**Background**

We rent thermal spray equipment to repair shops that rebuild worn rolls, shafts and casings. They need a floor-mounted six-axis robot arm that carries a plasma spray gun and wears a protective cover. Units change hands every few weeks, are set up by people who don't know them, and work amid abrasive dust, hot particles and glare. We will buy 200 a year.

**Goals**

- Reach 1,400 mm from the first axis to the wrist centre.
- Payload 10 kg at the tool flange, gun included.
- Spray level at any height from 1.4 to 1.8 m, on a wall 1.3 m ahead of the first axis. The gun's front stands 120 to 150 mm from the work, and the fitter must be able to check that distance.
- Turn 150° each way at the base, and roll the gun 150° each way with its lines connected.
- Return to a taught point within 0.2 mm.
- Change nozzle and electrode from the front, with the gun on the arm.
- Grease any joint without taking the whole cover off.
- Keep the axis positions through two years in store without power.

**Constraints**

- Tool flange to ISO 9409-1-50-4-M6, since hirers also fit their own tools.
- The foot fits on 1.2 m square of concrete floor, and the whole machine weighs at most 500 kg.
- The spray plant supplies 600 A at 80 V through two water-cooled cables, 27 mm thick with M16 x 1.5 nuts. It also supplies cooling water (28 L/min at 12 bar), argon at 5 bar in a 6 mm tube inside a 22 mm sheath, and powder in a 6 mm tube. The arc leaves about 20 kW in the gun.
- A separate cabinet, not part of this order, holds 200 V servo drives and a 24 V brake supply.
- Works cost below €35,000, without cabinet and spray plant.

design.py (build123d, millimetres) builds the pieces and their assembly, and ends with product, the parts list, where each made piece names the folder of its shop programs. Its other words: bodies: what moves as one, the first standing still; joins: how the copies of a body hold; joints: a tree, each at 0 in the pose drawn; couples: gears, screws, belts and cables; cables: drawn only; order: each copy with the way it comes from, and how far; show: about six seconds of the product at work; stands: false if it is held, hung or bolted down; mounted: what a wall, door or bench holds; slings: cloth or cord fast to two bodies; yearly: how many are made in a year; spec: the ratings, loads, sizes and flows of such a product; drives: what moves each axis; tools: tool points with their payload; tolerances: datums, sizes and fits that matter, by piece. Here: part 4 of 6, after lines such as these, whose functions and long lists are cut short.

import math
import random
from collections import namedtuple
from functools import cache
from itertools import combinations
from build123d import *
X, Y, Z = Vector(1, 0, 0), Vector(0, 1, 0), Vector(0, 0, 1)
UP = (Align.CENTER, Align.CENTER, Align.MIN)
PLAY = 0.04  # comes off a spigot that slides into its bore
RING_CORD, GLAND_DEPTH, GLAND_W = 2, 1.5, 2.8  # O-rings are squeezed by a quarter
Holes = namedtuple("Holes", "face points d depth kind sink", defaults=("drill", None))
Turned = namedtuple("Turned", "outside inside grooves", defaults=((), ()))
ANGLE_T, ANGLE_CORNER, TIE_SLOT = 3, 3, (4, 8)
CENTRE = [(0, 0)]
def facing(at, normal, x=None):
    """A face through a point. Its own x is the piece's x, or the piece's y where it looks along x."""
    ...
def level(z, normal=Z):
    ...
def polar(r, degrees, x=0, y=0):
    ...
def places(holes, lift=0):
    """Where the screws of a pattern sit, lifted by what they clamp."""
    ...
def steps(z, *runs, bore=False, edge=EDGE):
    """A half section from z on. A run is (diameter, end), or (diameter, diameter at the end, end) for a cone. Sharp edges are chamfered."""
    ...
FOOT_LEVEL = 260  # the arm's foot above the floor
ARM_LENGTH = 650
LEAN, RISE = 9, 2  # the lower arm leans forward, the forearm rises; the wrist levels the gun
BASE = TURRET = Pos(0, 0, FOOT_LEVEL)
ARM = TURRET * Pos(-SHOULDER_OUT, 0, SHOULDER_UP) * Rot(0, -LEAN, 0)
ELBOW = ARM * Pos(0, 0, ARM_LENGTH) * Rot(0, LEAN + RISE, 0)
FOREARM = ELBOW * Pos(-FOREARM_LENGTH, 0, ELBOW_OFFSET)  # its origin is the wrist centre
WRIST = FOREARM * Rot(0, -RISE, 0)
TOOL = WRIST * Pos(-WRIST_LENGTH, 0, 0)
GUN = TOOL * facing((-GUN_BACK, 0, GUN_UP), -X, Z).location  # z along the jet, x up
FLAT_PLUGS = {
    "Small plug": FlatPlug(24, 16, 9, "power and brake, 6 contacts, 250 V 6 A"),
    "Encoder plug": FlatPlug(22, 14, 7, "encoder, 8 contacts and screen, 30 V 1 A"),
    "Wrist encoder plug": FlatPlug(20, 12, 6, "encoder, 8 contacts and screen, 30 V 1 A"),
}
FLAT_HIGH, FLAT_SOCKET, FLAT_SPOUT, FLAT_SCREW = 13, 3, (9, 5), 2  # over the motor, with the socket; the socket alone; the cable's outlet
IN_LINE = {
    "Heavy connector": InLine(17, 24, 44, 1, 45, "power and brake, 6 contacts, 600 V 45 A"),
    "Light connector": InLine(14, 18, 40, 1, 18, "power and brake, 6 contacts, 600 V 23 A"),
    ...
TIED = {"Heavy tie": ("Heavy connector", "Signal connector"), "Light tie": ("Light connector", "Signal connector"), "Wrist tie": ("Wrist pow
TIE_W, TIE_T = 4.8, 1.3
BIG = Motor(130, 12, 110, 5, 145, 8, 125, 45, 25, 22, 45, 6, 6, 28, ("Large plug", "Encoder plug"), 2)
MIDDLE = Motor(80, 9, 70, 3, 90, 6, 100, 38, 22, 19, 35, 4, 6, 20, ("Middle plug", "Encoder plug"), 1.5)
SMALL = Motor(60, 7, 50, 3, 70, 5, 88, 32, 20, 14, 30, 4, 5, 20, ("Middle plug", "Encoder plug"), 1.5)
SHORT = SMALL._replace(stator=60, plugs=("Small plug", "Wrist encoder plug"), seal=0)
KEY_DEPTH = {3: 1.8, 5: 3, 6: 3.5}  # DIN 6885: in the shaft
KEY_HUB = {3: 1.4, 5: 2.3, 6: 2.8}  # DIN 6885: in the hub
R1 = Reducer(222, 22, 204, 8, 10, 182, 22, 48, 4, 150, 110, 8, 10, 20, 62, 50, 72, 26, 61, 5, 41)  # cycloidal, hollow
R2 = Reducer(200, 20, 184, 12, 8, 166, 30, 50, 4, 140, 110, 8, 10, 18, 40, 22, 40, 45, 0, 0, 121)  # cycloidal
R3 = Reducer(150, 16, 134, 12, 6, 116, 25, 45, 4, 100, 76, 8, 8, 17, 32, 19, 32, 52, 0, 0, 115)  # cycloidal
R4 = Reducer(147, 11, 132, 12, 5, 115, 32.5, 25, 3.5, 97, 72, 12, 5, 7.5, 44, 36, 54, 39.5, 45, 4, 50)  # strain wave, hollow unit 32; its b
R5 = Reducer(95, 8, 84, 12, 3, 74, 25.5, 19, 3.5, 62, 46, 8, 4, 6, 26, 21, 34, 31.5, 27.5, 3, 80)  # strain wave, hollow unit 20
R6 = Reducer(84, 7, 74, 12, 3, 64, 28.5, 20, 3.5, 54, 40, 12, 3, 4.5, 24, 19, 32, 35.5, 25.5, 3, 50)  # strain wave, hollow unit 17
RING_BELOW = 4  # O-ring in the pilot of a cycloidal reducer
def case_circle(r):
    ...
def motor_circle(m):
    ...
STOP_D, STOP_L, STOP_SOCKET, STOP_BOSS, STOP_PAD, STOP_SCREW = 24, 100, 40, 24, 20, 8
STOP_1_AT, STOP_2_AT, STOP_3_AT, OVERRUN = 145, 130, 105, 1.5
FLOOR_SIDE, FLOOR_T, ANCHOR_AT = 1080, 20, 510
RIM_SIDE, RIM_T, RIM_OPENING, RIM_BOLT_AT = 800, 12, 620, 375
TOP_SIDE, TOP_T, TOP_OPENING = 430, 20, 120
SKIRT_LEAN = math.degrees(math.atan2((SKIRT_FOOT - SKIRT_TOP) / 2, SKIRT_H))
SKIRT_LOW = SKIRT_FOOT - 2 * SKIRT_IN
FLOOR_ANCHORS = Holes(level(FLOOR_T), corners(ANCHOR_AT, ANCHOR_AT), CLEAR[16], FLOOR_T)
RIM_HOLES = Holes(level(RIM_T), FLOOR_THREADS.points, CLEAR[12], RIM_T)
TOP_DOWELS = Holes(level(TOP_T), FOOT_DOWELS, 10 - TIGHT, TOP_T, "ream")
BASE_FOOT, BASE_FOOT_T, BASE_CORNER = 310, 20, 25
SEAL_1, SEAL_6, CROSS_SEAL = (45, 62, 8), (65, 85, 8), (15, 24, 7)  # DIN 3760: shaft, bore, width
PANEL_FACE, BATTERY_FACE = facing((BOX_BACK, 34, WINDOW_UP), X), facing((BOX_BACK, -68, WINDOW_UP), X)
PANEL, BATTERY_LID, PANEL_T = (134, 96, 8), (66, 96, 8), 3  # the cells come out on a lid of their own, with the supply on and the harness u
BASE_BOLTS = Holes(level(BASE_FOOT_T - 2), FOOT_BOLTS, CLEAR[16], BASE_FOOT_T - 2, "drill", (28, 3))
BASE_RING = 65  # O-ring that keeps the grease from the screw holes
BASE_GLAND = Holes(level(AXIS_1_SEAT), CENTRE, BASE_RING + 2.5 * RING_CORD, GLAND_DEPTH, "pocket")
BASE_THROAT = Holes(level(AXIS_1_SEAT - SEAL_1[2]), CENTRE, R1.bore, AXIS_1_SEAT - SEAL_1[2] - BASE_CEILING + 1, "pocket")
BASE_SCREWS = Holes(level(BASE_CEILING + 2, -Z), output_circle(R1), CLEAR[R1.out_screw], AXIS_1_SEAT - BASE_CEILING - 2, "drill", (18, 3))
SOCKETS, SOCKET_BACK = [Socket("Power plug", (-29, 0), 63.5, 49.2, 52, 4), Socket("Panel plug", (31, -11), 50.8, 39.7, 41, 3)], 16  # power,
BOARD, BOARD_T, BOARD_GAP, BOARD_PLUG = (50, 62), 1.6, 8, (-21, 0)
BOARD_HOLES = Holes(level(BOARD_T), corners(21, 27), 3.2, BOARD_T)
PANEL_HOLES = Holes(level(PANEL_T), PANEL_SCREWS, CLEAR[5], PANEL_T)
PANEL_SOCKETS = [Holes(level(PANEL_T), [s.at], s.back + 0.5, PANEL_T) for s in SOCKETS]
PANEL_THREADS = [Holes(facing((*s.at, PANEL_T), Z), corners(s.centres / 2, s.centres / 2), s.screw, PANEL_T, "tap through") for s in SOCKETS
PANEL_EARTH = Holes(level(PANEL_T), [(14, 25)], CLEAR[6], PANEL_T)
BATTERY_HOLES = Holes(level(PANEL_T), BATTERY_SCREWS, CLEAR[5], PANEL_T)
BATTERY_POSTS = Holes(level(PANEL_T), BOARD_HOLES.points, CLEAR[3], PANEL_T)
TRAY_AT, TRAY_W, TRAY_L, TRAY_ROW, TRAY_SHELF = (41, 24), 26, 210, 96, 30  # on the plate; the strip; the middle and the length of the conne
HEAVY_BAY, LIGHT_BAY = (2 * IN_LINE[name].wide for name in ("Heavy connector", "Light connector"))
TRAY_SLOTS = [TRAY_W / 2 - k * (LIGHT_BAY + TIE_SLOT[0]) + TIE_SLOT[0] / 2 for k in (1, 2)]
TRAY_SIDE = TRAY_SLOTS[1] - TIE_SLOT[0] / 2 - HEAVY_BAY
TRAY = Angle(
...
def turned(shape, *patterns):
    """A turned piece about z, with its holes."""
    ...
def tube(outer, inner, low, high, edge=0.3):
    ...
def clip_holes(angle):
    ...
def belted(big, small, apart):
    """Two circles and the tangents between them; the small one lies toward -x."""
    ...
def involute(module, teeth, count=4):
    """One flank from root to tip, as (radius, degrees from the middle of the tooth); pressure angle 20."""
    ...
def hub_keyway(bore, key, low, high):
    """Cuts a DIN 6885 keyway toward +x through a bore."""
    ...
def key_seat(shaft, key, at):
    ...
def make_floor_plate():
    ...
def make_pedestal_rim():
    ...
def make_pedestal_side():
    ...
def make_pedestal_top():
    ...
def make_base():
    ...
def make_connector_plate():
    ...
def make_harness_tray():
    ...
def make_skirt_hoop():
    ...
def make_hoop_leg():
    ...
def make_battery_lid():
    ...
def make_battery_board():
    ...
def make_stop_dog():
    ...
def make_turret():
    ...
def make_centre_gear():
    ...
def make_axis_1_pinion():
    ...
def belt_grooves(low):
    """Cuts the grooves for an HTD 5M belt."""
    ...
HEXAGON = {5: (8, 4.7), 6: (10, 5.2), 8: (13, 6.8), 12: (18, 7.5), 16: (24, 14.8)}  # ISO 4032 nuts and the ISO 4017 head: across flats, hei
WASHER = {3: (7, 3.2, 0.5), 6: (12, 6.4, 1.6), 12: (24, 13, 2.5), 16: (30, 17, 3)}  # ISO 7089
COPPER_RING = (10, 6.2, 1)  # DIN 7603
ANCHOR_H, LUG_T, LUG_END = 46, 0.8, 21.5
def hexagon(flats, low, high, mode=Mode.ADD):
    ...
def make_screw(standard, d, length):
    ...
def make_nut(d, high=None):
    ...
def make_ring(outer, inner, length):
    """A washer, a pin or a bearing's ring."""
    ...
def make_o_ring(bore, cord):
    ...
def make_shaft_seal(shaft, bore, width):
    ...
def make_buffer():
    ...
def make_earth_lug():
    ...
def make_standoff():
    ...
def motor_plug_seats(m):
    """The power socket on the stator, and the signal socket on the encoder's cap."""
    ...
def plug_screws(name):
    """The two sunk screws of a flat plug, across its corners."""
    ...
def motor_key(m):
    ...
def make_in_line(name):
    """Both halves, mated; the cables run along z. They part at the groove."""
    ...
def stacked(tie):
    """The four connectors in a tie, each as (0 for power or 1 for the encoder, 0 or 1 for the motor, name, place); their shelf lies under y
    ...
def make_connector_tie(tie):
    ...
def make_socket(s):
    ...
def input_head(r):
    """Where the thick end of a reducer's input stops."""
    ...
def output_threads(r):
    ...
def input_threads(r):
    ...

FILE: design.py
def make_reducer_output(r):
    return turned(Turned(steps(2.1, (r.out_d - PLAY, r.out_z)), steps(2.1, (r.shaft + 4.1, 8.1), (r.shaft + 0.1, r.out_z), bore=True)), output_threads(r))


def make_reducer_input(r, motor=None):
    """The input shaft: hollow with a bolt circle, or keyed for a motor's shaft."""
    end = r.out_z - 1 if r in (R1, R2, R3) else r.out_z + 1
    with BuildPart() as shaft:
        add(turned(Turned(steps(-r.in_z, (r.in_d - PLAY * (not motor), input_head(r)), (r.shaft, 2.05), (r.shaft + 4, 8.05), (r.shaft, end), edge=0.3), steps(-r.in_z, (r.bore, 0 if motor else end), *[(0, end)] * bool(motor), bore=True, edge=0.3))))
        if motor:
            hub_keyway(r.bore, motor.key, -r.in_z, 0)
        else:
            sink(input_threads(r))
    return shaft.part


# ================================================================ belts, pulleys and mitre gears


def make_belt(apart):
    """An endless HTD 5M belt round two equal pulleys."""
    half = math.pi * PULLEY_R

    def point(s, out):
        turns, s = divmod(s, apart + half)
        x, y = (s, PULLEY_R + out) if s < apart else polar(PULLEY_R + out, 90 - math.degrees((s - apart) / PULLEY_R), apart)
        return (apart - x, -y) if turns else (x, y)

    tooth = [(-u, h) for u, h in BELT_TOOTH[::-1]] + BELT_TOOTH
    with BuildPart() as belt:
        with BuildSketch():
            with Locations((apart / 2, 0)):
                SlotCenterToCenter(apart, 2 * (PULLEY_R + BELT_BACK))
            Polygon(*[point((k + 0.5) * BELT_PITCH + u, -BELT_LAND - h) for k in range(round(2 * (apart + half) / BELT_PITCH)) for u, h in tooth][::-1], align=None, mode=Mode.SUBTRACT)
        extrude(amount=BELT_W / 2, both=True)
    return belt.part


PULLEY_SCREW = Holes(facing((PULLEY_HUB / 2, 0, PULLEY_HUB_L / 2), X), CENTRE, 4, PULLEY_HUB / 2 - SHORT.shaft / 2 - KEY_HUB[SHORT.key])
BEVEL_SCREW = Holes(facing((BEVEL_HUB / 2, 0, BEVEL_BACK - 5), X), CENTRE, 3, BEVEL_HUB / 2 - BEVEL_BORE / 2 - KEY_HUB[BEVEL_KEY])


@cache
def make_pulley(flanged=True):
    """The motors' pulleys guide the belts; the driven one is plain, so that its belt slips on from the side."""
    low = PULLEY_HUB_L + PULLEY_RIM
    end, rim = low + PULLEY_FACE + PULLEY_RIM, PULLEY_FLANGE if flanged else PULLEY_HUB
    with BuildPart() as pulley:
        add(turned(Turned(steps(0, (PULLEY_HUB, PULLEY_HUB_L), (rim, low), (2 * (PULLEY_R - BELT_LAND), low + PULLEY_FACE), (rim, end), edge=0.3), steps(0, (SHORT.shaft, end), bore=True)), PULLEY_SCREW))
        belt_grooves(low)
        hub_keyway(SHORT.shaft, SHORT.key, 0, end)
    return pulley.part


@cache
def make_mitre_gear(phase):
    """Its apex is the origin; phase 0 has a tooth over the keyway, 0.5 a gap."""
    m, pitch, slope = BEVEL.module, BEVEL.module * BEVEL.teeth / 2, math.sqrt(0.5)
    cone, back = pitch / slope, pitch / slope  # the pitch cone's length, and the radius of the back cone
    toe = 1 - BEVEL.width / cone
    on_back = lambda h, side=0, k=1: Vector(pitch + h * slope, side, pitch - h * slope) * k
    flank = [(r * math.cos(math.radians(a)) - back, r * math.sin(math.radians(a))) for r, a in involute(m, BEVEL.teeth / slope, 3)]
    root, low = on_back(-1.25 * m), on_back(-3.2 * m)
    with BuildPart() as gear:
        with BuildSketch(Plane.XZ):
            Polygon((BEVEL_BORE / 2, low.Z * toe), (low.X * toe, low.Z * toe), (root.X * toe, root.Z * toe), (root.X, root.Z), (low.X, low.Z), (BEVEL_HUB / 2, low.Z), (BEVEL_HUB / 2, BEVEL_BACK), (BEVEL_BORE / 2, BEVEL_BACK), align=None)
        revolve(axis=Axis.Z)
        outline = [(-1.7 * m, flank[0][1]), *flank[1:]]
        ends = [Wire.make_polygon([on_back(h, s * (w - 0.05), k) for s in (1, -1) for h, w in outline[::s]]) for k in (toe + 0.01, 0.99)]
        with PolarLocations(0, BEVEL.teeth, phase * 360 / BEVEL.teeth):
            add(Solid.make_loft(ends, True))
        hub_keyway(BEVEL_BORE, BEVEL_KEY, 0, BEVEL_BACK)
        sink(BEVEL_SCREW)
    return gear.part


# ================================================================ fittings of the gun

UNION_L, BAND_AT, TIES_AT, TIE_TURN = 52, -87, (-45, -115), -25
SHEATH_AT, SHEATH_TURN = 35, 75  # the boot's ties also take in the gas line's sheath, and keep its pull off the push-in fitting
ELBOW_STUD, ELBOW_SPOUT = 5, (-21, 0, 13)  # push-in elbow M6
FERRULE_D, FERRULE_END, NUT_END = 29, -76, -12


def make_union():
    with BuildPart() as union:
        add(turned(Turned(steps(0, (9, 22), (13, 40), (13, 10, UNION_L), edge=0.8))))
        hexagon(14, 1, 13)
        sink(Holes(level(0, -Z), CENTRE, POWDER_D, 6), Holes(level(UNION_L), CENTRE, 6, 14), Holes(level(UNION_L), CENTRE, 3, UNION_L))
    return union.part


def make_gas_elbow():
    with BuildPart() as elbow:
        add(turned(Turned(steps(-ELBOW_STUD, (6, 0), (9, 4), (12.8, ELBOW_SPOUT[2] + 6.4), edge=0.6))))
        hexagon(10, 0, 4)
        with Locations(facing(ELBOW_SPOUT, X)):
            Cylinder(6, -ELBOW_SPOUT[0], align=UP)
        spout = facing(ELBOW_SPOUT, -X)
        sink(Holes(level(-ELBOW_STUD, -Z), CENTRE, 3, ELBOW_STUD + ELBOW_SPOUT[2] + 2), Holes(spout, CENTRE, TUBE_D, 17), Holes(spout, CENTRE, 3, -ELBOW_SPOUT[0]))
    return elbow.part


def make_tungsten_tip():
    return turned(Turned(steps(TIP_FROM, (TIP_D, TIP_CONE), (TIP_D, 1, TIP_TO), edge=0.3)))


@cache
def make_cable_end():
    """The ferrule and swivel nut of a water-cooled cable; the nut draws its seat onto the nipple's end."""
    with BuildPart() as end:
        add(turned(Turned(steps(FERRULE_END, (FERRULE_D, -NIPPLE_L - 10), (PIPE_D + 2, NUT_END), edge=1))))
        hexagon(22, -NIPPLE_L - 6, NUT_END)
        sink(Holes(level(NUT_END), CENTRE, PIPE_D, NUT_END + NIPPLE_L), Holes(level(NUT_END), CENTRE, NIPPLE_BORE, NUT_END - FERRULE_END))
    return end.part


def make_upper_boot():
    d, length = UPPER_BOOT
    return turned(Turned(steps(-length, (d - 7, d, TIES_AT[1] - 12), (d, 0), edge=1.5), steps(-length, (GRIP * FERRULE_D, -FLANGE_L), (GRIP * 36, 0), bore=True, edge=0)))


def make_lower_boot():
    d, length = LOWER_BOOT
    return turned(Turned(steps(HEAD_FROM - length, (d - 2, d, -130), (d, d + 4, -90), (d + 4, d, -50), (d, HEAD_FROM - 2), edge=1.5), steps(HEAD_FROM - length, (GRIP * FERRULE_D, HEAD_FROM - 2), bore=True, edge=0)))


@cache
def make_tie(width, tail, round_sheath=False):
    r = UPPER_BOOT[0] / 2
    with BuildPart() as tie:
        if round_sheath:
            with BuildSketch() as loop:
                for more, mode in ((TIE_T, Mode.ADD), (0, Mode.SUBTRACT)):
                    add(belted(r + more, GAS_HOSE_D / 2 + more, SHEATH_AT), rotation=SHEATH_TURN - TIE_TURN - 180, mode=mode)
            extrude(loop.sketch, width / 2, both=True)
        else:
            add(tube(2 * (r + TIE_T), 2 * r, -width / 2, width / 2, 0))
        with Locations((r + 3.4, 0, 0)):
            Box(5.6, 7, width + 1.5)
        with Locations((r + 6, 0, 0)):
            Box(tail, 1.3, width - 1.5, align=(Align.MIN, Align.CENTER, Align.CENTER))
    return tie.part


# ================================================================ jacket of aluminised cloth


def blend(points, weights):
    return tuple(sum(w * p[k] for p, w in zip(points, weights)) for k in range(len(points[0])))


def curve(values, u, closed=False):
    """A smooth curve that the values steer: value k pulls most at u = k."""
    count, k = len(values), round(u)
    if not closed and k in (0, count - 1):
        other = 1 if k == 0 else count - 2
        return blend([values[k], values[other]], [1 - abs(u - k), abs(u - k)])
    t = u - k + 0.5
    return blend([values[(k + i) % count] for i in (-1, 0, 1)], [(1 - t) ** 2 / 2, 0.5 + t * (1 - t), t * t / 2])


def hoop(row, count):
    """Points round one row, each with the share of the creases that it takes: none on a cuff."""
    if isinstance(row, Cuff):
        sides = [(polar(1, a), max(x * polar(1, a)[0] + y * polar(1, a)[1] + r for x, y, r in row.round) + row.gap) for a in range(0, 360, 2)]
        reach = lambda x, y: min(h / facing_it for (a, b), h in sides if (facing_it := a * x + b * y) > 0.05)
        flat = [polar(reach(*polar(1, 360 * j / count)), 360 * j / count) for j in range(count)]
        for x, y, r in row.round:
            if not r:
                flat[round(math.atan2(y, x) / math.tau * count)] = (x + math.copysign(row.gap, x), y + math.copysign(row.gap, y))
    else:
        flat = [polar(curve([(r,) for r in row.radii], j * len(row.radii) / count, True)[0], 360 * j / count) for j in range(count)]
    frame = Plane(Pos(row.at) * Rot(0, row.tilt, 0) * Rot(row.roll, 0, 0))
    return [(*(frame.origin + frame.x_dir * x + frame.y_dir * y), float(not isinstance(row, Cuff))) for x, y in flat]


@cache
def smooth_cloth(sleeve):
    """The sleeve without its creases, as rings of points, and how far along the rows each ring lies."""
    columns = list(zip(*[hoop(row, sleeve.columns) for row in sleeve.rows]))
    along = [0]
    for half in range(2 * len(sleeve.rows) - 2):
        runs = sorted(math.dist(curve(c, half / 2)[:3], curve(c, half / 2 + 0.5)[:3]) for c in columns)
        count = max(1, round(runs[len(runs) * 2 // 3] / sleeve.cell))
        along += [(half + (k + 1) / count) / 2 for k in range(count)]
    return [[curve(c, u) for c in columns] for u in along], along


def creases(sleeve, along):
    """Each crease as a ridge from (ring, column) to (ring, column), with its height."""
    ring = lambda u: next(i + (u - a) / (b - a) for i, (a, b) in enumerate(zip(along, along[1:])) if u <= b)
    ridges = [(ring(u0), a0 * sleeve.columns / 360, ring(u1), a1 * sleeve.columns / 360, high) for u0, a0, u1, a1, high in sleeve.folds]
    dice = random.Random(len(sleeve.rows))
    for first, last, count, spread, length, high in sleeve.crumples:
        for k in range(count):
            i, j = dice.uniform(ring(first), ring(last)), (k * 0.618 % 1) * sleeve.columns
            dj, di = polar(dice.uniform(0.25, 0.75) * length, dice.uniform(-spread, spread))
            ridges.append((i - di, j - dj, i + di, j + dj, dice.uniform(0.5, 1) * high * (1 if k % 2 else -0.8)))
    return ridges


def facet_normals(points, facets):
    near = {key: [] for key in points}
    for a, b, c in facets:
        normal = (points[b] - points[a]).cross(points[c] - points[a]).normalized()
        for key in (a, b, c):
            near[key].append(normal)
    return near


def normals(points, facets):
    """For each corner, the step that moves its facets outward by about 1."""
    near = facet_normals(points, facets)
    means = {key: sum(around, Vector()).normalized() for key, around in near.items()}
    return {key: mean / max(sum(mean.dot(n) for n in near[key]) / len(near[key]), 0.75) for key, mean in means.items()}


def square_to(row, step, stretch=1):
    """A step, turned into the plane of an opening, and lengthened by up to stretch where the cloth meets that plane at a slant."""
    axis = Plane(Rot(0, row.tilt, 0)).z_dir
    across = step - axis * step.dot(axis)
    return across.normalized() * step.length * min(step.length / across.length, stretch)


def ring_at(sleeve, row):
    along = smooth_cloth(sleeve)[1]
    return min(range(len(along)), key=lambda i: abs(along[i] - row))


def column_at(sleeve, degrees):
    return sleeve.columns * degrees // 360


def lapped(sleeve, points, facets):
    """The cloth with its seams: at each, one panel stands proud of the next, and a narrow strip steps down from it."""
    points, out, rings = dict(points), normals(points, facets), smooth_cloth(sleeve)[0]
    for k, line in [(0, ring_at(sleeve, row)) for row in sleeve.across] + [(1, column_at(sleeve, a)) for a in sleeve.along]:
        key = lambda on, at: (at, on) if k else (on, at)
        stations = sorted({corner[1 - k] for corner in points})
        for at in stations:
            here, (i, j) = points[key(line, at)], map(int, key(line, at))
            gap = points[key(line + 1, at)] - here
            share = min(1, gap.length / (3 * SEAM_W))
            points[key(line + 0.5, at)] = here + gap.normalized() * SEAM_W * share
            points[key(line, at)] = sleeve.pressed(here + out[i, j] * SEAM_H * share * rings[i][j][3] * (0 < i < len(rings) - 1))
        facets = [[key(line + 0.5, c[1 - k]) if c[k] == line and any(o[k] == line + 1 for o in three) else c for c in three] for three in facets]
        for first, second in zip(stations, stations[1:] + stations[: 1 - k]):
            a, b, c, d = [key(line, first), key(line, second), key(line + 0.5, second), key(line + 0.5, first)][:: 1 - 2 * k]
            facets += [(a, b, c), (a, c, d)]
    return points, facets


@cache
def cloth(sleeve):
    """The inside of a sleeve, creases, seams and all: its corners by (ring, column), and its facets."""
    rings, along = smooth_cloth(sleeve)
    last, count, ridges = len(rings) - 1, sleeve.columns, creases(sleeve, along)

    def smooth(i, j):
        i0, j0 = min(max(int(i), 0), last - 1), math.floor(j)
        s, t = i - i0, j - j0
        return blend([rings[i0 + a][(j0 + b) % count] for a in (0, 1) for b in (0, 1)], [(1 - s) * (1 - t), (1 - s) * t, s * (1 - t), s * t])

    def nearby(i, j):
        for i0, j0, i1, j1, high in ridges:
            if min(i0, i1) - 3 < i < max(i0, i1) + 3:
                di, dj, pi, pj = i1 - i0, j1 - j0, i - i0, (j - (j0 + j1) / 2 + count / 2) % count - count / 2 + (j1 - j0) / 2
                t = min(max((pi * di + pj * dj) / (di * di + dj * dj), 0), 1)
                yield (t * di - pi, t * dj - pj), high * min(1, 0.35 + 2.6 * t * (1 - t)), 0.85 + abs(high) / 26

    def lift(i, j):
        total = sum(high * max(0, 1 - math.hypot(*off) / wide) for off, high, wide in nearby(i, j))
        return max(total, -CREASE_DEPTH) * smooth(i, j)[3] ** 2

    points, spots = {}, {}
    for i in range(last + 1):
        for j in range(count):
            pulls = [(abs(high), off) for off, high, _ in nearby(i, j) if math.hypot(*off) < 0.42 and 0 < i < last and rings[i][j][3] > 0.8]
            di, dj = max(pulls, default=(0, (0, 0)))[1]
            a, b = spots[i, j] = i + 0.9 * di, j + 0.9 * dj
            here, behind, ahead, left, right = (Vector(smooth(min(max(a + s, 0), last), b + t)[:3]) for s, t in ((0, 0), (-1, 0), (1, 0), (0, -1), (0, 1)))
            out = (right - left).cross(ahead - behind).normalized()
            room = min(1, (right - left).length / 30, (ahead - behind).length / 22 + (i in (0, last)) / 2)
            points[i, j] = sleeve.pressed(here + (square_to(sleeve.rows[-bool(i)], out) if i in (0, last) else out) * lift(a, b) * room)
    facets = []
    for i in range(last):
        for j in range(count):
            a, b, c, d = (i, j), (i, (j + 1) % count), (i + 1, (j + 1) % count), (i + 1, j)
            middle = lift(i + 0.5, j + 0.5)
            miss = lambda p, q: abs(lift(*spots[p]) + lift(*spots[q]) - 2 * middle) + (points[p] - points[q]).length
            facets += [(a, b, c), (a, c, d)] if miss(a, c) < miss(b, d) else [(a, b, d), (b, c, d)]
    for _ in range(16):  # the cloth is too stiff for a knife-edge fold
        for i, j in {key for key, around in facet_normals(points, facets).items() if min(m.dot(n) for m, n in combinations(around, 2)) < -0.05}:
            if 0 < i < last and rings[i][j][3] > 0.2:
                points[i, j] = sleeve.pressed(sum((points[i + a, (j + b) % count] for a, b in ((1, 0), (-1, 0), (0, 1), (0, -1))), 4 * points[i, j]) / 8)
    return lapped(sleeve, points, facets)


def facet(*corners_of_it):
    return Face(Wire.make_polygon(corners_of_it))


@cache
def skins(sleeve):
    """Each corner of a sleeve as a pair: on the inside of the cloth and on its outside."""
    inside, facets = cloth(sleeve)
    last = max(inside)[0]
    return {(i, j): (inside[i, j], inside[i, j] + (square_to(sleeve.rows[-bool(i)], step, 4) if i in (0, last) else step) * CLOTH_T) for (i, j), step in normals(inside, facets).items()}


def cloth_piece(pairs, facets, holes=None):
    """One thickness of cloth over such facets, with a cut edge wherever they end."""
    sides = {side for a, b, c in facets for side in ((a, b), (b, c), (c, a))}
    faces = [facet(*[pairs[key][k] for key in corners_of_it[::way]]) for corners_of_it in facets for k, way in ((0, -1), (1, 1))]
    for a, b in sorted(side for side in sides if side[::-1] not in sides):
        faces += [facet(pairs[b][1], pairs[a][1], pairs[a][0]), facet(pairs[b][1], pairs[a][0], pairs[b][0])]
    with BuildPart() as piece:
        add(Solid(Shell(faces)), clean=False)
        if holes:
            add([cutter(holes).moved(place) for place in places(holes)], clean=False, mode=Mode.SUBTRACT)
    return piece.part


def zip_column(sleeve):
    return column_at(sleeve, sleeve.zip_turn)


def off_zip(sleeve, i, j):
    """How far a corner lies from the zip's line."""
    inside = cloth(sleeve)[0]
    return (inside[i, j] - inside[i, zip_column(sleeve)]).length


def part_way(pair, other, share):
    """Inside and outside of the cloth between two of its corners."""
    return [p + (q - p) * share for p, q in zip(pair, other)]


def slit_sleeve(sleeve, holes=None):
    """A sleeve, open at both ends and along its zip."""
    pairs, seam = skins(sleeve), zip_column(sleeve)
    edges = {(i, (j + seam) / 2): part_way(pairs[i, seam], pairs[i, j], ZIP_SLIT / 2 / off_zip(sleeve, i, j)) for i, j in pairs if abs(j - seam) == 1}
    edge = lambda three: seam + math.copysign(0.5, sum(j - seam for _, j in three))
    return cloth_piece(pairs | edges, [[(i, edge(three) if j == seam else j) for i, j in three] for three in cloth(sleeve)[1]], holes)


def make_zip(sleeve):
    """Tapes and chain as one band, as thick as the chain along its middle, without the slider"""
    pairs, over, facets, ends = skins(sleeve), {}, [], [ring_at(sleeve, row) for row in sleeve.zip_rows]
    beyond = {key: off_zip(sleeve, *key) - ZIP_W / 2 for key in pairs}
    for three in (three for three in cloth(sleeve)[1] if all(min(ends) <= i <= max(ends) for i, _ in three)):
        outline = []
        for a, b in zip(three, three[1:] + three[:1]):
            if beyond[a] < 0:
                over[a, a] = pairs[a]
                outline.append((a, a))
            if (beyond[a] < 0) != (beyond[b] < 0):
                near, far = sorted((a, b), key=beyond.get)
                over[near, far] = part_way(pairs[near], pairs[far], min(max(beyond[near] / (beyond[near] - beyond[far]), 0.05), 0.95))
                outline.append((near, far))
        facets += [(outline[0], p, q) for p, q in zip(outline[1:], outline[2:])]
    thick = lambda near, far: ZIP_TAIL if not ends[0] <= near[0] <= ends[1] else ZIP_CHAIN if near == far and near[1] == zip_column(sleeve) else ZIP_TAPE
    return cloth_piece({key: (inside + (inside - outside) * (thick(*key) / CLOTH_T), inside) for key, (inside, outside) in over.items()}, facets)


def strap(columns, rows):
    band = Sleeve(columns, 100, tuple(rows))
    return cloth_piece(skins(band), cloth(band)[1])


def make_base_skirt():
    return slit_sleeve(BASE_SKIRT)


def make_turret_cover():
    return slit_sleeve(TURRET_COVER)


def make_elbow_bag():
    return slit_sleeve(ELBOW_BAG, BAG_HOLES)


def make_forearm_sleeve():
    return slit_sleeve(FOREARM_SLEEVE)


def make_wrist_bag():
    return slit_sleeve(WRIST_BAG)


def make_arm_strap():
    """A webbing strap, drawn tight over the two cuffs that meet on the lower arm."""
    return strap(TURRET_COVER.columns, [arm_cuff(TURRET, ARM_CUFF_AT + s * ARM_STRAP_W / 2, LEAN)._replace(gap=OVER_CLOTH) for s in (-1, 1)])


def make_cuff_strap(sleeve, cuff, end, way=1, lap=STRAP_LAP):
    """A webbing strap, drawn tight over a cuff's edge and the metal beside it, so that no dust gets under. The cuff ends toward way."""
    rows = [cuff(end + way * x)._replace(gap=gap) for x, gap in ((-lap, OVER_CLOTH), (4, OVER_CLOTH), (6, OVER_METAL), (STRAP_BARE, OVER_METAL))]
    return strap(sleeve.columns, rows[::way])


# ================================================================ where each copy stands, and on which body


def on(frame, holes, lift=0):
    return [frame * place for place in places(holes, lift)]


def at(frame, face, z=0, turn=0):
    return [frame * face.location * Pos(0, 0, z) * Rot(0, 0, turn)]


FLIP = Rot(180, 0, 0)
FLOOR, RIM, TOP = Location(), Pos(0, 0, FLOOR_T), Pos(0, 0, FOOT_LEVEL - TOP_T)
PANEL_AT = BASE * PANEL_FACE.location
BATTERY_AT = BASE * BATTERY_FACE.location
BOARD_PLACE = BATTERY_AT * Pos(0, 0, -BOARD_GAP) * FLIP
TRAY_PLACE = PANEL_AT * Pos(*TRAY_AT) * FLIP
LEGS = [BASE * Rot(0, 0, a - 90) * Pos(0, LEG_AT, BASE_FOOT_T) for a in LEG_TURNS]
LID = ELBOW * LID_FACE.location
SUPPORT = ELBOW * Pos(0, 0, SADDLE + WASHER[6][2])
CHUTE = SUPPORT * ON_SHELF
COVERS = [ARM * holes.face.location for holes in ARM_COVERS]
GUARD, RACK_PLACE = TURRET * TURRET_GUARD.face.location, LID * LID_RACK.face.location
TUBE_4_PLACE = LID * LID_TUBE.face.location
SIDES = [FOREARM * facing((0, side * FORK_WIDE, 0), Y * side).location for side in (-1, 1)]
SLIDES = [FOREARM * fork_holes(side)[2].face.location for side in (-1, 1)]
CROSS = WRIST * facing((0, 0, 0), Y).location
STUB = WRIST * facing((0, 0, 0), -X).location
FLANGE = WRIST * AXIS_6_FACE.location * Pos(0, 0, R6.out_z) * Rot(0, 0, -FLANGE_TURN)
ADAPTER_AT = TOOL * facing((0, 0, 0), -X).location * Rot(0, 0, -FLANGE_TURN)
PLATE = TOOL * facing((0, 0, 0), -Y).location
BRACKET = PLATE * Pos(0, 0, STEM_T / 2)
PIPE = GUN * Pos(-PIPE_BELOW, 0, 0)
UPWARD = GUN * facing((0, 0, POWDER_AT), X).location
EARTH_AT = on(PANEL_AT, PANEL_EARTH, -PANEL_T)[0] * FLIP * Rot(0, 0, 190)
GREASE = {"turret": on(TURRET, TURRET_GREASE) + on(TURRET, SHOULDER_GREASE), "elbow": on(ELBOW, ELBOW_GREASE) + on(LID, LID_GREASE), "wrist": [on(WRIST, port)[0] for port in WRIST_GREASE]}
CLIP_NAMES = {"Large clip": 12, "Middle clip": 8, "Small clip": 4}
Clip = namedtuple("Clip", "body cables place")

CLIPS = {  # from the base to the wrist
    "tray": Clip("base", 12, on(TRAY_PLACE, clip_holes(TRAY))[0]),
    "guard": Clip("turret", 12, at(GUARD, GUARD_CLIP.face, 0, 180)[0]),
    "hatch": Clip("lower arm", 8, at(ARM, ARM_CLIP.face, -ARM_CLIP.depth)[0] * FLIP),
    **{where: Clip("elbow", cables, place * Rot(0, 0, 90)) for where, cables, place in zip(("plate in", "plate out"), (8, 4), on(RACK_PLACE, clip_holes(RACK)))},
    "neck": Clip("forearm", 4, at(FOREARM, FOREARM_CLIP.face, -FOREARM_CLIP.depth, -90)[0] * FLIP),
}
NUTTED = ("tray", "guard", "plate in", "plate out")  # these are on sheet
# A stack of in-line connectors: its tie, its two motors, and where it lies; the current runs along z
Stack = namedtuple("Stack", "tie motors body place")
STACKS = [
    Stack("Heavy tie", (1, 2), "base", TRAY_PLACE * Pos(TRAY_SIDE + HEAVY_BAY / 2, TRAY.heel, TRAY_ROW)),
    *[Stack("Light tie", motors, "base", TRAY_PLACE * Pos(x + (TIE_SLOT[0] + LIGHT_BAY) / 2, TRAY.heel, TRAY_ROW)) for motors, x in zip(((3, 4), (5, 6)), TRAY_SLOTS[::-1])],
    Stack("Wrist tie", (5, 6), "elbow", RACK_PLACE * Pos(RACK_ROW, RACK.heel, (RACK_FRONT + RACK_BACK) / 2) * Rot(0, -90, 0)),
]
CONNECTORS = {(s.body, s.motors[m], k): (name, s.place * place) for s in STACKS for k, m, name, place in stacked(s.tie)}  # by body, motor, and power or encoder


def by_body(pairs):
    """Places, each given with its body, gathered by the body."""
    gathered = {}
    for body, place in pairs:
        gathered.setdefault(body, []).append(place)
    return gathered


# A drive: its motor, the body that carries it, the motor's place, the turn of its sockets and of the cables' outlets, and what the motor is sold as
Drive = namedtuple("Drive", "motor body place turn outlet rating grams")
DRIVES = {
    1: Drive(BIG, "turret", TURRET * MOTOR_1_FACE.location * FLIP, 0, 180, "2 kW 6.4 N m", 8500),
    2: Drive(BIG, "turret", TURRET * SHOULDER_OUTER.location * FLIP, 90, 180, "2 kW 6.4 N m", 8500),
    3: Drive(MIDDLE, "elbow", ELBOW * ELBOW_OUTER.location * FLIP, 0, 180, "750 W 2.4 N m", 3400),
    4: Drive(SMALL, "elbow", LID * LID_MOTOR.face.location * FLIP, -90, 0, "400 W 1.27 N m", 1700),
    5: Drive(SHORT, "forearm", SLIDES[0], 90, 180, "200 W 0.64 N m", 1300),
    6: Drive(SHORT, "forearm", SLIDES[1], -90, 180, "200 W 0.64 N m", 1300),
}
# A gearing: its reducer, the body and place of its case, those of its output, the body of its input, and what it is sold as
Gearing = namedtuple("Gearing", "reducer body place out_body out_place in_body rating grams")
GEARINGS = {
    1: Gearing(R1, "turret", TURRET * TURRET_CASE.face.location, "base", BASE * TURRET_CASE.face.location, "input 1", "cycloidal reducer, hollow, 41 to 1, 490 N m, bore 50", (8200, 4700, 1000)),
    2: Gearing(R2, "turret", TURRET * SHOULDER_IN.location, "lower arm", ARM * facing((0, AXIS_2_SEAT, 0), Y).location, "rotor 2", "cycloidal reducer, 121 to 1, 780 N m", (7600, 4600, 700)),
    3: Gearing(R3, "elbow", ELBOW * ELBOW_IN.location, "lower arm", ARM * facing((0, AXIS_3_SEAT, ARM_LENGTH), Y).location, "rotor 3", "cycloidal reducer, 115 to 1, 245 N m", (3000, 1700, 400)),
    4: Gearing(R4, "elbow", ELBOW * AXIS_4_FACE.location, "forearm", ELBOW * AXIS_4_FACE.location, "input 4", "strain wave reducer with hollow shaft and centring spigot at the output, size 32, 50 to 1, 76 N m, bore 36", (3060, 900, 430)),
    5: Gearing(R5, "forearm", FOREARM * AXIS_5_AT.location, "wrist", WRIST * AXIS_5_AT.location, "input 5", "strain wave reducer with hollow shaft and centring spigot at the output, size 20, 80 to 1, 34 N m, bore 21", (960, 260, 120)),
    6: Gearing(R6, "wrist", WRIST * AXIS_6_FACE.location, "tool", WRIST * AXIS_6_FACE.location, "input 6", "strain wave reducer with hollow shaft and centring spigot at the output, size 17, 50 to 1, 16 N m, bore 19", (720, 190, 90)),
}
ON_INPUT = {n: g.place * Pos(0, 0, GEAR_RECESS - g.reducer.in_z) * FLIP for n, g in GEARINGS.items()}
PINION_1_AT = DRIVES[1].place * Pos(0, 0, BIG.collar + PINION_1_L) * FLIP
PINION_4_AT = ON_INPUT[4] * Pos(-MOTOR_4_AT, 0, 0)
PULLEYS = {"rotor 5": DRIVES[5].place * Pos(0, 0, PULLEY_AT - LEDGE), "rotor 6": DRIVES[6].place * Pos(0, 0, PULLEY_AT - LEDGE), "cross shaft": CROSS * Pos(0, 0, PULLEY_AT)}
KEY_TOP = SHORT.shaft / 2 - KEY_DEPTH[SHORT.key] + SHORT.key
NAMED_RINGS = {f"{piece} {end} O-ring": ring for piece, rings in GUN_RINGS.items() for end, ring in zip(("rear", "front"), rings)}
NAMED_RINGS["Electrode O-ring"] = STUD_GROOVE[0], (STUD_GROOVE[1] + STUD_GROOVE[2]) / 2


def key_place(frame, shaft, key, length, z):
    return frame * key_seat(shaft, key, z).location


def stator_place(n):
    return DRIVES[n].place * Rot(0, 0, DRIVES[n].turn)


def plug_places(n):
    return [stator_place(n) * seat * Rot(0, 0, DRIVES[n].outlet) for seat in motor_plug_seats(DRIVES[n].motor)]


LAYOUT = {
    "Floor plate": {"base": [FLOOR]},
    "Anchor": {"base": on(FLOOR, FLOOR_ANCHORS, -FLOOR_T)},
    "Anchor washer": {"base": on(FLOOR, FLOOR_ANCHORS)},
    "Anchor nut": {"base": on(FLOOR, FLOOR_ANCHORS, WASHER[16][2])},
    "Pedestal rim": {"base": [RIM]},
    "Pedestal side": {"base": [Rot(0, 0, a) * Pos(0, -SKIRT_LOW / 2, FLOOR_T + RIM_T) * Rot(90 - SKIRT_LEAN, 0, 0) for a in (0, 90, 180, 270)]},
    "Pedestal top": {"base": [TOP]},
    "Rim washer": {"base": on(RIM, RIM_HOLES)},
    "Foot dowel": {"base": on(TOP, TOP_DOWELS, -15)},
    "Base": {"base": [BASE]},
    "Axis 1 seal": {"base": at(BASE, BASE_THROAT.face)},
    "Base O-ring": {"base": at(BASE, BASE_GLAND.face, -GLAND_DEPTH / 2)},
    "Connector plate": {"base": [PANEL_AT]},
    "Earth lug": {"base": [EARTH_AT * Pos(0, 0, HEXAGON[6][1])]},
    "Lug nut": {"base": [EARTH_AT, EARTH_AT * Pos(0, 0, HEXAGON[6][1] + LUG_T)]},
    **{name: {"base": on(PANEL_AT, hole)} for name, hole in zip(("Power socket", "Panel socket"), PANEL_SOCKETS)},
    **{s.plug: {"base": [on(PANEL_AT, hole, 5)[0] * Rot(0, 0, -90)]} for s, hole in zip(SOCKETS, PANEL_SOCKETS)},
    "Harness tray": {"base": [TRAY_PLACE]},
    **{name: by_body((body, place) for (body, _, _), (kind, place) in CONNECTORS.items() if kind == name) for name in IN_LINE},
    **{tie: by_body((s.body, s.place) for s in STACKS if s.tie == tie) for tie in TIED},
    "Hoop leg": {"base": LEGS},
    "Skirt hoop": {"base": [BASE * Pos(0, 0, HOOP_TOP - HOOP_H)]},
    "Battery lid": {"base": [BATTERY_AT]},
    "Standoff": {"base": on(BATTERY_AT, BATTERY_POSTS, -PANEL_T - BOARD_GAP)},
    "Battery board": {"base": [BOARD_PLACE]},
    "Stop dog": {"turret": on(TURRET, TURRET_STOP, -STOP_SOCKET) + on(TURRET, SHOULDER_STOPS, -SHOULDER_STOPS.depth), "elbow": on(ELBOW, ELBOW_STOPS, -ELBOW_STOPS.depth)},
    "Buffer": {"turret": on(TURRET, SHOULDER_STOPS), "elbow": on(ELBOW, ELBOW_STOPS)},
    "Turret": {"turret": [TURRET]},
    "Centre gear": {"input 1": [ON_INPUT[1]]},
    "Axis 1 pinion": {"rotor 1": [PINION_1_AT]},
    "End washer": {"rotor 1": [PINION_1_AT * FLIP]},
    "Axis 1 cable tube": {"turret": at(TURRET, TURRET_TUBE.face)},
    "Axis 1 liner": {"turret": at(TURRET, TURRET_TUBE.face)},
    "Tube O-ring": {"turret": at(TURRET, TURRET_TUBE.face, TUBE_1_RING[1])},
    "Cable guard": {"turret": [GUARD]},
    "Harness plate": {"elbow": [RACK_PLACE]},
    **{name: by_body((c.body, c.place) for c in CLIPS.values() if c.cables == cables) for name, cables in CLIP_NAMES.items()},
    "Clip nut": by_body((CLIPS[where].body, CLIPS[where].place * Pos(0, 0, -ANGLE_T) * FLIP) for where in NUTTED),
    "Grommet": {"lower arm": COVERS[:2]},
    "Grease nipple": {body: ports[::2] for body, ports in GREASE.items()},
    "Vent ring": {body: ports[1::2] for body, ports in GREASE.items()},
    "Lower arm": {"lower arm": [ARM]},
    "Reducer 2 washer": {"lower arm": on(ARM, ARM_SCREWS_2)},
    "Reducer 3 washer": {"lower arm": on(ARM, ARM_SCREWS_3)},
    "Arm cover": {"lower arm": COVERS[:1]},
    "Arm head cover": {"lower arm": COVERS[1:2]},
    "Hatch cover": {"lower arm": COVERS[2:]},
    "Access plug": {"forearm": on(FOREARM, FOREARM_ACCESS)},
    "Elbow housing": {"elbow": [ELBOW]},
    "Gear lid": {"elbow": [LID]},
    "Lid dowel": {"elbow": on(LID, LID_PINS, -2 * LID_T)},
    "V-ring": {"elbow": [ON_INPUT[4] * Pos(0, 0, GEAR_4.width)]},
    "Pinion washer": {"rotor 4": [PINION_4_AT * FLIP]},
    "Axis 4 gear": {"input 4": [ON_INPUT[4]]},
    "Axis 4 pinion": {"rotor 4": [PINION_4_AT]},
    "Axis 4 cable tube": {"elbow": [TUBE_4_PLACE]},
    "Lid O-ring": {"elbow": [TUBE_4_PLACE * Pos(0, 0, TUBE_4_RING[1])]},
    "Tube washer": {"elbow": on(TUBE_4_PLACE, TUBE_4_HOLES)},
    "Support washer": {"elbow": on(ELBOW, ELBOW_SADDLE)},
    "Hose support": {"elbow": [SUPPORT]},
    "Hose chute": {"elbow": [CHUTE]},
    "Chute lock nut": {"elbow": [place * FLIP for place in on(SUPPORT, SHELF_SCREWS, -SUPPORT_T)]},
    "Hose guide": {"elbow": [CHUTE * Pos(GUIDE_AT, 0, 0)]},
    "Guide thin nut": {"elbow": on(SUPPORT, SHELF_GUIDE)},
    "Guide nut": {"elbow": [place * FLIP for place in on(SUPPORT, SHELF_GUIDE, -SUPPORT_T)]},
    "Forearm hub": {"forearm": at(ELBOW, AXIS_4_FACE, R4.out_z)},
    "Forearm": {"forearm": [FOREARM]},
    "Blanking plug": {
        "forearm": [place for holes in FOREARM_TOOLING for place in on(FOREARM, holes, CHEEK - LEDGE)[:2]],
        "lower arm": on(ARM, ARM_TOOLING) + [place * FLIP for place in on(ARM, ARM_TOOLING, -ARM_TOOLING.depth)],
    },
    "Motor slide": {"forearm": SLIDES},
    "Side gasket": {"forearm": SIDES},
    "Side cover": {"forearm": [side * Pos(0, 0, GASKET_SQUEEZED) for side in SIDES]},
    "Axis 5 belt": {"forearm": at(FOREARM, facing((0, -BELT_AT, 0), -Y))},
    "Axis 6 belt": {"forearm": at(FOREARM, facing((0, BELT_AT, 0), Y))},
    "Pulley": {body: [PULLEYS[body]] for body in ("rotor 5", "rotor 6")},
    "Shaft pulley": {"cross shaft": [PULLEYS["cross shaft"]]},
    "Axis 5 pulley": {"input 5": [ON_INPUT[5]]},
    "Bearing cap": {"forearm": at(FOREARM, facing((0, 0, 0), Y))},
    "Wrist bearing outer ring": {"forearm": [CROSS * Pos(0, 0, CHEEK)]},
    "Wrist bearing inner ring": {"wrist": [CROSS * Pos(0, 0, CHEEK)]},
    "Wrist body": {"wrist": [WRIST]},
    "Trunnion": {"wrist": [CROSS]},
    "Shaft bearing outer ring": {"wrist": [CROSS * Pos(0, 0, z) for z in (INNER_BEARING, OUTER_BEARING)]},
    "Shaft bearing inner ring": {"cross shaft": [CROSS * Pos(0, 0, z) for z in (INNER_BEARING, OUTER_BEARING)]},
    "Cross shaft": {"cross shaft": [CROSS]},
    "Cross shaft seal": {"wrist": [CROSS * Pos(0, 0, SEAL_FLOOR + CROSS_SEAL[2]) * FLIP]},
    "Circlip": {"cross shaft": [CROSS * Pos(0, 0, CLIP_AT)]},
    "Shaft key": {"cross shaft": [key_place(CROSS, SHORT.shaft, SHORT.key, SHAFT_KEY_L, SHAFT_KEY_AT)]},
    "Mitre key": {body: [key_place(frame, BEVEL_BORE, BEVEL_KEY, BEVEL_KEY_L, BEVEL_KEY_AT)] for body, frame in (("cross shaft", CROSS), ("input 6", STUB))},
    "Driving mitre gear": {"cross shaft": [CROSS]},
    "Driven mitre gear": {"input 6": [STUB]},
    "Bevel stub": {"input 6": [STUB]},
    "Axis 6 seal": {"wrist": [WRIST * WRIST_MOUTH.face.location * FLIP]},
    "Tool flange": {"tool": [FLANGE]},
    "Flange dowel": {"tool": on(FLANGE, FLANGE_PIN, -8)},
    "Tool adapter": {"tool": [ADAPTER_AT]},
    "Bracket": {"tool": [BRACKET]},
    "Plate dowel": {"tool": on(BRACKET, BRACKET_PINS, -PLATE_DOWEL_L)},
    "Earth nut": {"tool": on(BRACKET, EARTH_SCREW)},
    "Gun plate": {"tool": [PLATE]},
    "Plate washer": {"tool": [place * FLIP for place in on(PLATE, PLATE_BOLTS, -STEM_T)]},
    "Plate nut": {"tool": [place * FLIP for place in on(PLATE, PLATE_BOLTS, -STEM_T - WASHER[6][2])]},
    **{name: {"tool": [GUN]} for name in ("Gun body", "Collar", "Water sleeve", "Nozzle", "Gas ring", "Electrode", "Tungsten tip", "Electrode holder", "Quill", "Teaching rod", "Powder pipe", "Upper boot")},
    **{name: {"tool": [PIPE]} for name in ("Water pipe", "Pipe cap", "Lower boot")},
    **{name: {"tool": [GUN * Pos(0, 0, z)]} for name, (_, z) in NAMED_RINGS.items()},
    "Cable end": {"tool": [GUN, PIPE]},
    "Water riser": {"tool": at(GUN, facing((0, 0, RISER_AT), -X))},
    "Powder injector": {"tool": [UPWARD]},
    "Powder union": {"tool": at(GUN, UNION_AT)},
    "Gas insert": {"tool": on(GUN, BODY_INSERT)},
    "Collar insert": {"tool": on(GUN, BODY_FRONT, -COLLAR_INSERT[2])},
    "Collar washer": {"tool": on(GUN, COLLAR_HOLES)},
    "Gas elbow": {"tool": on(GUN, BODY_GAS)},
    "Water plug": {"tool": [on(GUN, h)[0] for h in (BODY_RETURN, *BODY_PORTS)]},
    "Boot tie": {"tool": [GUN * Pos(0, 0, z) * Rot(0, 0, TIE_TURN) for z in TIES_AT]},
    "Boot band": {"tool": [GUN * Pos(0, 0, BAND_AT) * Rot(0, 0, -10)]},
    "Base skirt": {"base": [BASE]},
    "Skirt zip": {"base": [BASE]},
    "Turret cover": {"turret": [TURRET]},
    "Turret zip": {"turret": [TURRET]},
    "Elbow bag": {"elbow": [ELBOW]},
    "Elbow zip": {"elbow": [ELBOW]},
    "Forearm sleeve": {"forearm": [FOREARM]},
    "Forearm zip": {"forearm": [FOREARM]},
    "Wrist bag": {"forearm": [WRIST]},
    "Wrist zip": {"forearm": [WRIST]},
    "Arm strap": {"lower arm": [TURRET]},
    "Neck strap": {"forearm": [FOREARM]},
    "Fork strap": {"forearm": [WRIST]},
    "Skirt strap": {"base": [BASE]},
    "Turret strap": {"turret": [TURRET]},
    "Nose strap": {"wrist": [WRIST]},
}
for n, drive in DRIVES.items():
    gearing = GEARINGS[n]
    LAYOUT |= {f"Motor {n} {part}": {drive.body: [stator_place(n)]} for part in ("stator", "brake", "encoder")}
    LAYOUT |= {f"Motor {n} rotor": {f"rotor {n}": [drive.place]}, f"Motor {n} key": {f"rotor {n}": [key_place(drive.place, *motor_key(drive.motor))]}}
    LAYOUT |= {f"Reducer {n} case": {gearing.body: [gearing.place]}, f"Reducer {n} output": {gearing.out_body: [gearing.out_place]}, f"Reducer {n} input": {gearing.in_body: [gearing.place]}}
    for name, place in zip(drive.motor.plugs, plug_places(n)):
        LAYOUT.setdefault(name, {}).setdefault(drive.body, []).append(place)
    if drive.motor.seal:
        LAYOUT |= {f"Motor {n} O-ring": {drive.body: [drive.place * Pos(0, 0, -drive.motor.seal / 4)]}}
    if n < 4:
        LAYOUT |= {f"Reducer {n} O-ring": {gearing.body: [gearing.place * Pos(0, 0, -RING_BELOW)]}}


def motor_screws(n):
    m = DRIVES[n].motor
    return {DRIVES[n].body: on(DRIVES[n].place, Holes(level(-m.flange, -Z), motor_circle(m), m.screw, m.flange))}


def case_screws(n):
    g = GEARINGS[n]
    return {g.body: on(g.place, Holes(level(0, -Z) if n == 5 else level(g.reducer.flange), case_circle(g.reducer), g.reducer.screw, g.reducer.flange))}


def on_key(frame, hole, radius, length):
    """A set screw whose tip bears on a key at that radius."""
    return on(frame, hole, radius + length - hole.face.origin.X)


CAP, BUTTON, SET = "ISO4762", "ISO7380", "ISO4026"
SCREWS = {
    "Rim bolt": ("ISO4017", 12, 30, {"base": on(RIM, RIM_HOLES, WASHER[12][2])}),
    "Foot bolt": (CAP, 16, 35, {"base": on(BASE, BASE_BOLTS)}),
    "Panel screw": (CAP, 5, 10, {"base": on(PANEL_AT, PANEL_HOLES)}),
    "Earth bolt": (CAP, 6, 16, {"base": on(PANEL_AT, PANEL_EARTH)}),
    **{name: (CAP, holes.d, 2 * holes.d, {"base": on(PANEL_AT, holes, 3)}) for name, holes in zip(("Power socket screw", "Socket screw"), PANEL_THREADS)},
    "Tray screw": (CAP, 4, 8, {"base": on(PANEL_AT, PANEL_TRAY)}),
    "Leg screw": (CAP, 6, 12, {"base": on(BASE, BASE_LEGS, ANGLE_T)}),
    "Battery lid screw": (CAP, 5, 10, {"base": on(BATTERY_AT, BATTERY_HOLES)}),
    "Standoff screw": (CAP, 3, 6, {"base": on(BATTERY_AT, BATTERY_POSTS)}),
    "Board screw": (CAP, 3, 5, {"base": on(BOARD_PLACE, BOARD_HOLES)}),
    "Dog screw": (CAP, STOP_SCREW, 20, {"turret": on(TURRET, SHOULDER_STOP_SCREWS), "elbow": on(ELBOW, ELBOW_STOP_SCREWS)}),
    "Dog set screw": (SET, STOP_SCREW, 10, {"turret": on(TURRET, TURRET_STOP_SCREW, 10 + NECK_FRONT + STOP_1_AT + (STOP_D - PLAY) / 2)}),
    "Clip screw": (CAP, 5, 10, by_body((c.body, c.place * Pos(0, 0, 2 * BAND_T)) for c in CLIPS.values())),
    "Vent screw": (CAP, 6, 10, {body: [place * Pos(0, 0, COPPER_RING[2]) for place in spots] for body, spots in LAYOUT["Vent ring"].items()}),
    "Guard screw": (CAP, 6, 10, {"turret": on(TURRET, TURRET_GUARD, GUARD_T), "elbow": on(LID, LID_RACK, ANGLE_T)}),
    "Plug screw": (CAP, FLAT_SCREW, 12, by_body((d.body, screw) for n, d in DRIVES.items() for name, plug in zip(d.motor.plugs, plug_places(n)) if name in FLAT_PLUGS for screw in on(plug, plug_screws(name)))),
    "Reducer 1 case screw": (CAP, 10, 40, case_screws(1)),
    "Reducer 2 case screw": (CAP, 8, 35, case_screws(2)),
    "Reducer 3 case screw": (CAP, 6, 30, case_screws(3)),
    "Reducer 4 case screw": (CAP, 5, 20, case_screws(4)),
    "Reducer 5 case screw": (CAP, 3, 14, case_screws(5)),

    "Reducer 6 case screw": (CAP, 3, 12, case_screws(6)),
    "Reducer 1 output screw": (CAP, 10, 35, {"base": on(BASE, BASE_SCREWS)}),
    "Reducer 2 output screw": (CAP, 10, 35, {"lower arm": on(ARM, ARM_SCREWS_2, THICK_WASHER[10][2])}),
    "Reducer 3 output screw": (CAP, 8, 30, {"lower arm": on(ARM, ARM_SCREWS_3, THICK_WASHER[8][2])}),
    "Reducer 4 output screw": (CAP, 5, 14, {"forearm": on(LAYOUT["Forearm hub"]["forearm"][0], HUB_SCREWS)}),
    "Reducer 5 output screw": (CAP, 4, 12, {"wrist": [place * FLIP for place in on(WRIST, WRIST_SCREWS, -WRIST_SCREWS.depth)]}),
    "Reducer 6 output screw": (CAP, 3, 10, {"tool": on(FLANGE, FLANGE_SCREWS)}),
    "Reducer 1 input screw": (CAP, 5, 16, {"input 1": on(ON_INPUT[1], GEAR_1_HOLES)}),
    "Reducer 4 input screw": (CAP, 4, 14, {"input 4": on(ON_INPUT[4], GEAR_4_HOLES)}),
    "Reducer 5 input screw": (CAP, 3, 12, {"input 5": on(ON_INPUT[5], PULLEY_5_HOLES)}),
    "Reducer 6 input screw": (CAP, 3, 8, {"input 6": on(STUB, STUB_HOLES)}),
    "Motor 1 screw": (CAP, 8, 25, motor_screws(1)),
    "Motor 2 screw": (CAP, 8, 25, motor_screws(2)),
    "Motor 3 screw": (CAP, 6, 20, motor_screws(3)),
    "Motor 4 screw": (CAP, 5, 14, motor_screws(4)),
    "Motor 5 screw": (CAP, 5, 12, motor_screws(5)),
    "Motor 6 screw": (CAP, 5, 12, motor_screws(6)),
    "End screw": (CAP, 8, 16, {"rotor 1": [PINION_1_AT * FLIP * Pos(0, 0, END_WASHER[1])]}),
    "Tube screw": (CAP, 4, 12, {"turret": on(TURRET, TURRET_TUBE_SCREWS, TUBE_1_FLANGE)}),
    "Lid tube screw": (CAP, 3, 10, {"elbow": on(TUBE_4_PLACE, TUBE_4_HOLES, WASHER[3][2])}),
    "Arm cover screw": (BUTTON, 5, 10, {"lower arm": [place for holes in ARM_COVERS for place in on(ARM, holes, ARM_COVER_T)]}),
    "Lid screw": (CAP, 5, 16, {"elbow": on(LID, LID_HOLES)}),
    "Support screw": (CAP, 6, 16, {"elbow": on(ELBOW, ELBOW_SADDLE, WASHER[6][2] + SUPPORT_T)}),
    "Chute screw": ("ISO10642", 5, 20, {"elbow": on(CHUTE, CHUTE_SCREWS)}),
    "Pinion set screw": (SET, 4, 5, {"rotor 4": on_key(PINION_4_AT, PINION_4_SCREW, KEY_TOP, 5)}),
    "Pinion end screw": ("ISO10642", 5, 12, {"rotor 4": [PINION_4_AT * FLIP * Pos(0, 0, SUNK_WASHER[1])]}),
    "Forearm screw": (CAP, 6, 25, {"forearm": [place * FLIP for place in on(FOREARM, FOREARM_SCREWS, -ROOT_T)]}),
    "Slide screw": (CAP, 5, 12, {"forearm": [place for side in (-1, 1) for place in on(FOREARM, fork_holes(side)[2], SLIDE_T)]}),
    "Side cover screw": (BUTTON, 4, 12, {"forearm": [place for side in (-1, 1) for place in on(FOREARM, fork_holes(side)[3], GASKET_SQUEEZED + SIDE_T)]}),
    "Pulley set screw": (SET, 4, 5, {body: on_key(place, PULLEY_SCREW, KEY_TOP, 5) for body, place in PULLEYS.items()}),
    "Mitre set screw": (SET, 3, 3, {body: on_key(frame, BEVEL_SCREW, BEVEL_BORE / 2 - KEY_DEPTH[BEVEL_KEY] + BEVEL_KEY, 3) for body, frame in (("cross shaft", CROSS), ("input 6", STUB))}),
    "Cap screw": (CAP, 3, 16, {"forearm": on(FOREARM, fork_holes(1)[1], CAP_T)}),
    "Trunnion screw": (CAP, 4, 10, {"wrist": on(CROSS, TRUNNION_HOLES)}),
    "Adapter screw": (CAP, 6, 20, {"tool": on(ADAPTER_AT, ADAPTER_HOLES)}),
    "Earth screw": (CAP, 6, 16, {"tool": on(BRACKET, EARTH_SCREW, HEXAGON[6][1])}),
    "Plate bolt": (BUTTON, 6, 30, {"tool": on(BRACKET, BRACKET_HOLES)}),
    "Plate stud": (BUTTON, 4, 8, {"tool": on(PLATE, PLATE_STUDS)}),
    "Gun screw": ("ISO10642", 5, 60, {"tool": on(PLATE, PLATE_SCREWS)}),
    "Collar screw": (CAP, 5, 50, {"tool": on(GUN, COLLAR_HOLES, SPRING_WASHER[2])}),
    "Pipe set screw": (SET, PLATE_CLAMP.d, 10, {"tool": on(PLATE, PLATE_CLAMP, PIPE_D / 2 + 10 - HEAD_W / 2)}),
    "Rod set screw": (SET, 5, 10, {"tool": on(GUN, COLLAR_SET, -PLAY / 2)}),
}
LAYOUT |= {name: screw[3] for name, screw in SCREWS.items()}


def spots(name):
    return [place for group in LAYOUT[name].values() for place in group]


def screws(name):
    return [place * make_screw(*SCREWS[name][:3]) for place in spots(name)]


if __name__ == "__main__":
    assembly = Compound(children=[
        *[place * make_floor_plate() for place in spots("Floor plate")],  # Floor plate
        *[place * make_ring(16, 0, ANCHOR_H) for place in spots("Anchor")],  # Anchor
        *[place * make_ring(*WASHER[16]) for place in spots("Anchor washer")],  # Anchor washer
        *[place * make_nut(16) for place in spots("Anchor nut")],  # Anchor nut
        *[place * make_pedestal_rim() for place in spots("Pedestal rim")],  # Pedestal rim
        *[place * make_pedestal_side() for place in spots("Pedestal side")],  # Pedestal side
        *[place * make_pedestal_top() for place in spots("Pedestal top")],  # Pedestal top
        *[place * make_ring(*WASHER[12]) for place in spots("Rim washer")],  # Rim washer
        *[place * make_ring(10, 0, 30) for place in spots("Foot dowel")],  # Foot dowel
        *[place * make_base() for place in spots("Base")],  # Base
        *[place * make_shaft_seal(*SEAL_1) for place in spots("Axis 1 seal")],  # Axis 1 seal
        *[place * make_o_ring(BASE_RING, RING_CORD) for place in spots("Base O-ring")],  # Base O-ring
        *[place * make_connector_plate() for place in spots("Connector plate")],  # Connector plate
        *[place * make_earth_lug() for place in spots("Earth lug")],  # Earth lug
        *[place * make_nut(6) for place in spots("Lug nut")],  # Lug nut
        *[place * make_socket(SOCKETS[0]) for place in spots("Power socket")],  # Power socket
        *[place * make_socket(SOCKETS[1]) for place in spots("Panel socket")],  # Panel socket
        *[place * make_harness_tray() for place in spots("Harness tray")],  # Harness tray
        *[place * make_in_line("Heavy connector") for place in spots("Heavy connector")],  # Heavy connector
        *[place * make_in_line("Light connector") for place in spots("Light connector")],  # Light connector
        *[place * make_in_line("Signal connector") for place in spots("Signal connector")],  # Signal connector
        *[place * make_in_line("Wrist power connector") for place in spots("Wrist power connector")],  # Wrist power connector
        *[place * make_in_line("Wrist signal connector") for place in spots("Wrist signal connector")],  # Wrist signal connector
        *[place * make_connector_tie("Heavy tie") for place in spots("Heavy tie")],  # Heavy tie
        *[place * make_connector_tie("Light tie") for place in spots("Light tie")],  # Light tie
        *[place * make_connector_tie("Wrist tie") for place in spots("Wrist tie")],  # Wrist tie
        *[place * make_hoop_leg() for place in spots("Hoop leg")],  # Hoop leg
        *[place * make_skirt_hoop() for place in spots("Skirt hoop")],  # Skirt hoop
        *[place * make_battery_lid() for place in spots("Battery lid")],  # Battery lid
        *[place * make_standoff() for place in spots("Standoff")],  # Standoff
        *[place * make_battery_board() for place in spots("Battery board")],  # Battery board
        *[place * make_stop_dog() for place in spots("Stop dog")],  # Stop dog
        *[place * make_buffer() for place in spots("Buffer")],  # Buffer
        *[place * make_turret() for place in spots("Turret")],  # Turret
        *[place * make_centre_gear() for place in spots("Centre gear")],  # Centre gear
        *[place * make_axis_1_pinion() for place in spots("Axis 1 pinion")],  # Axis 1 pinion
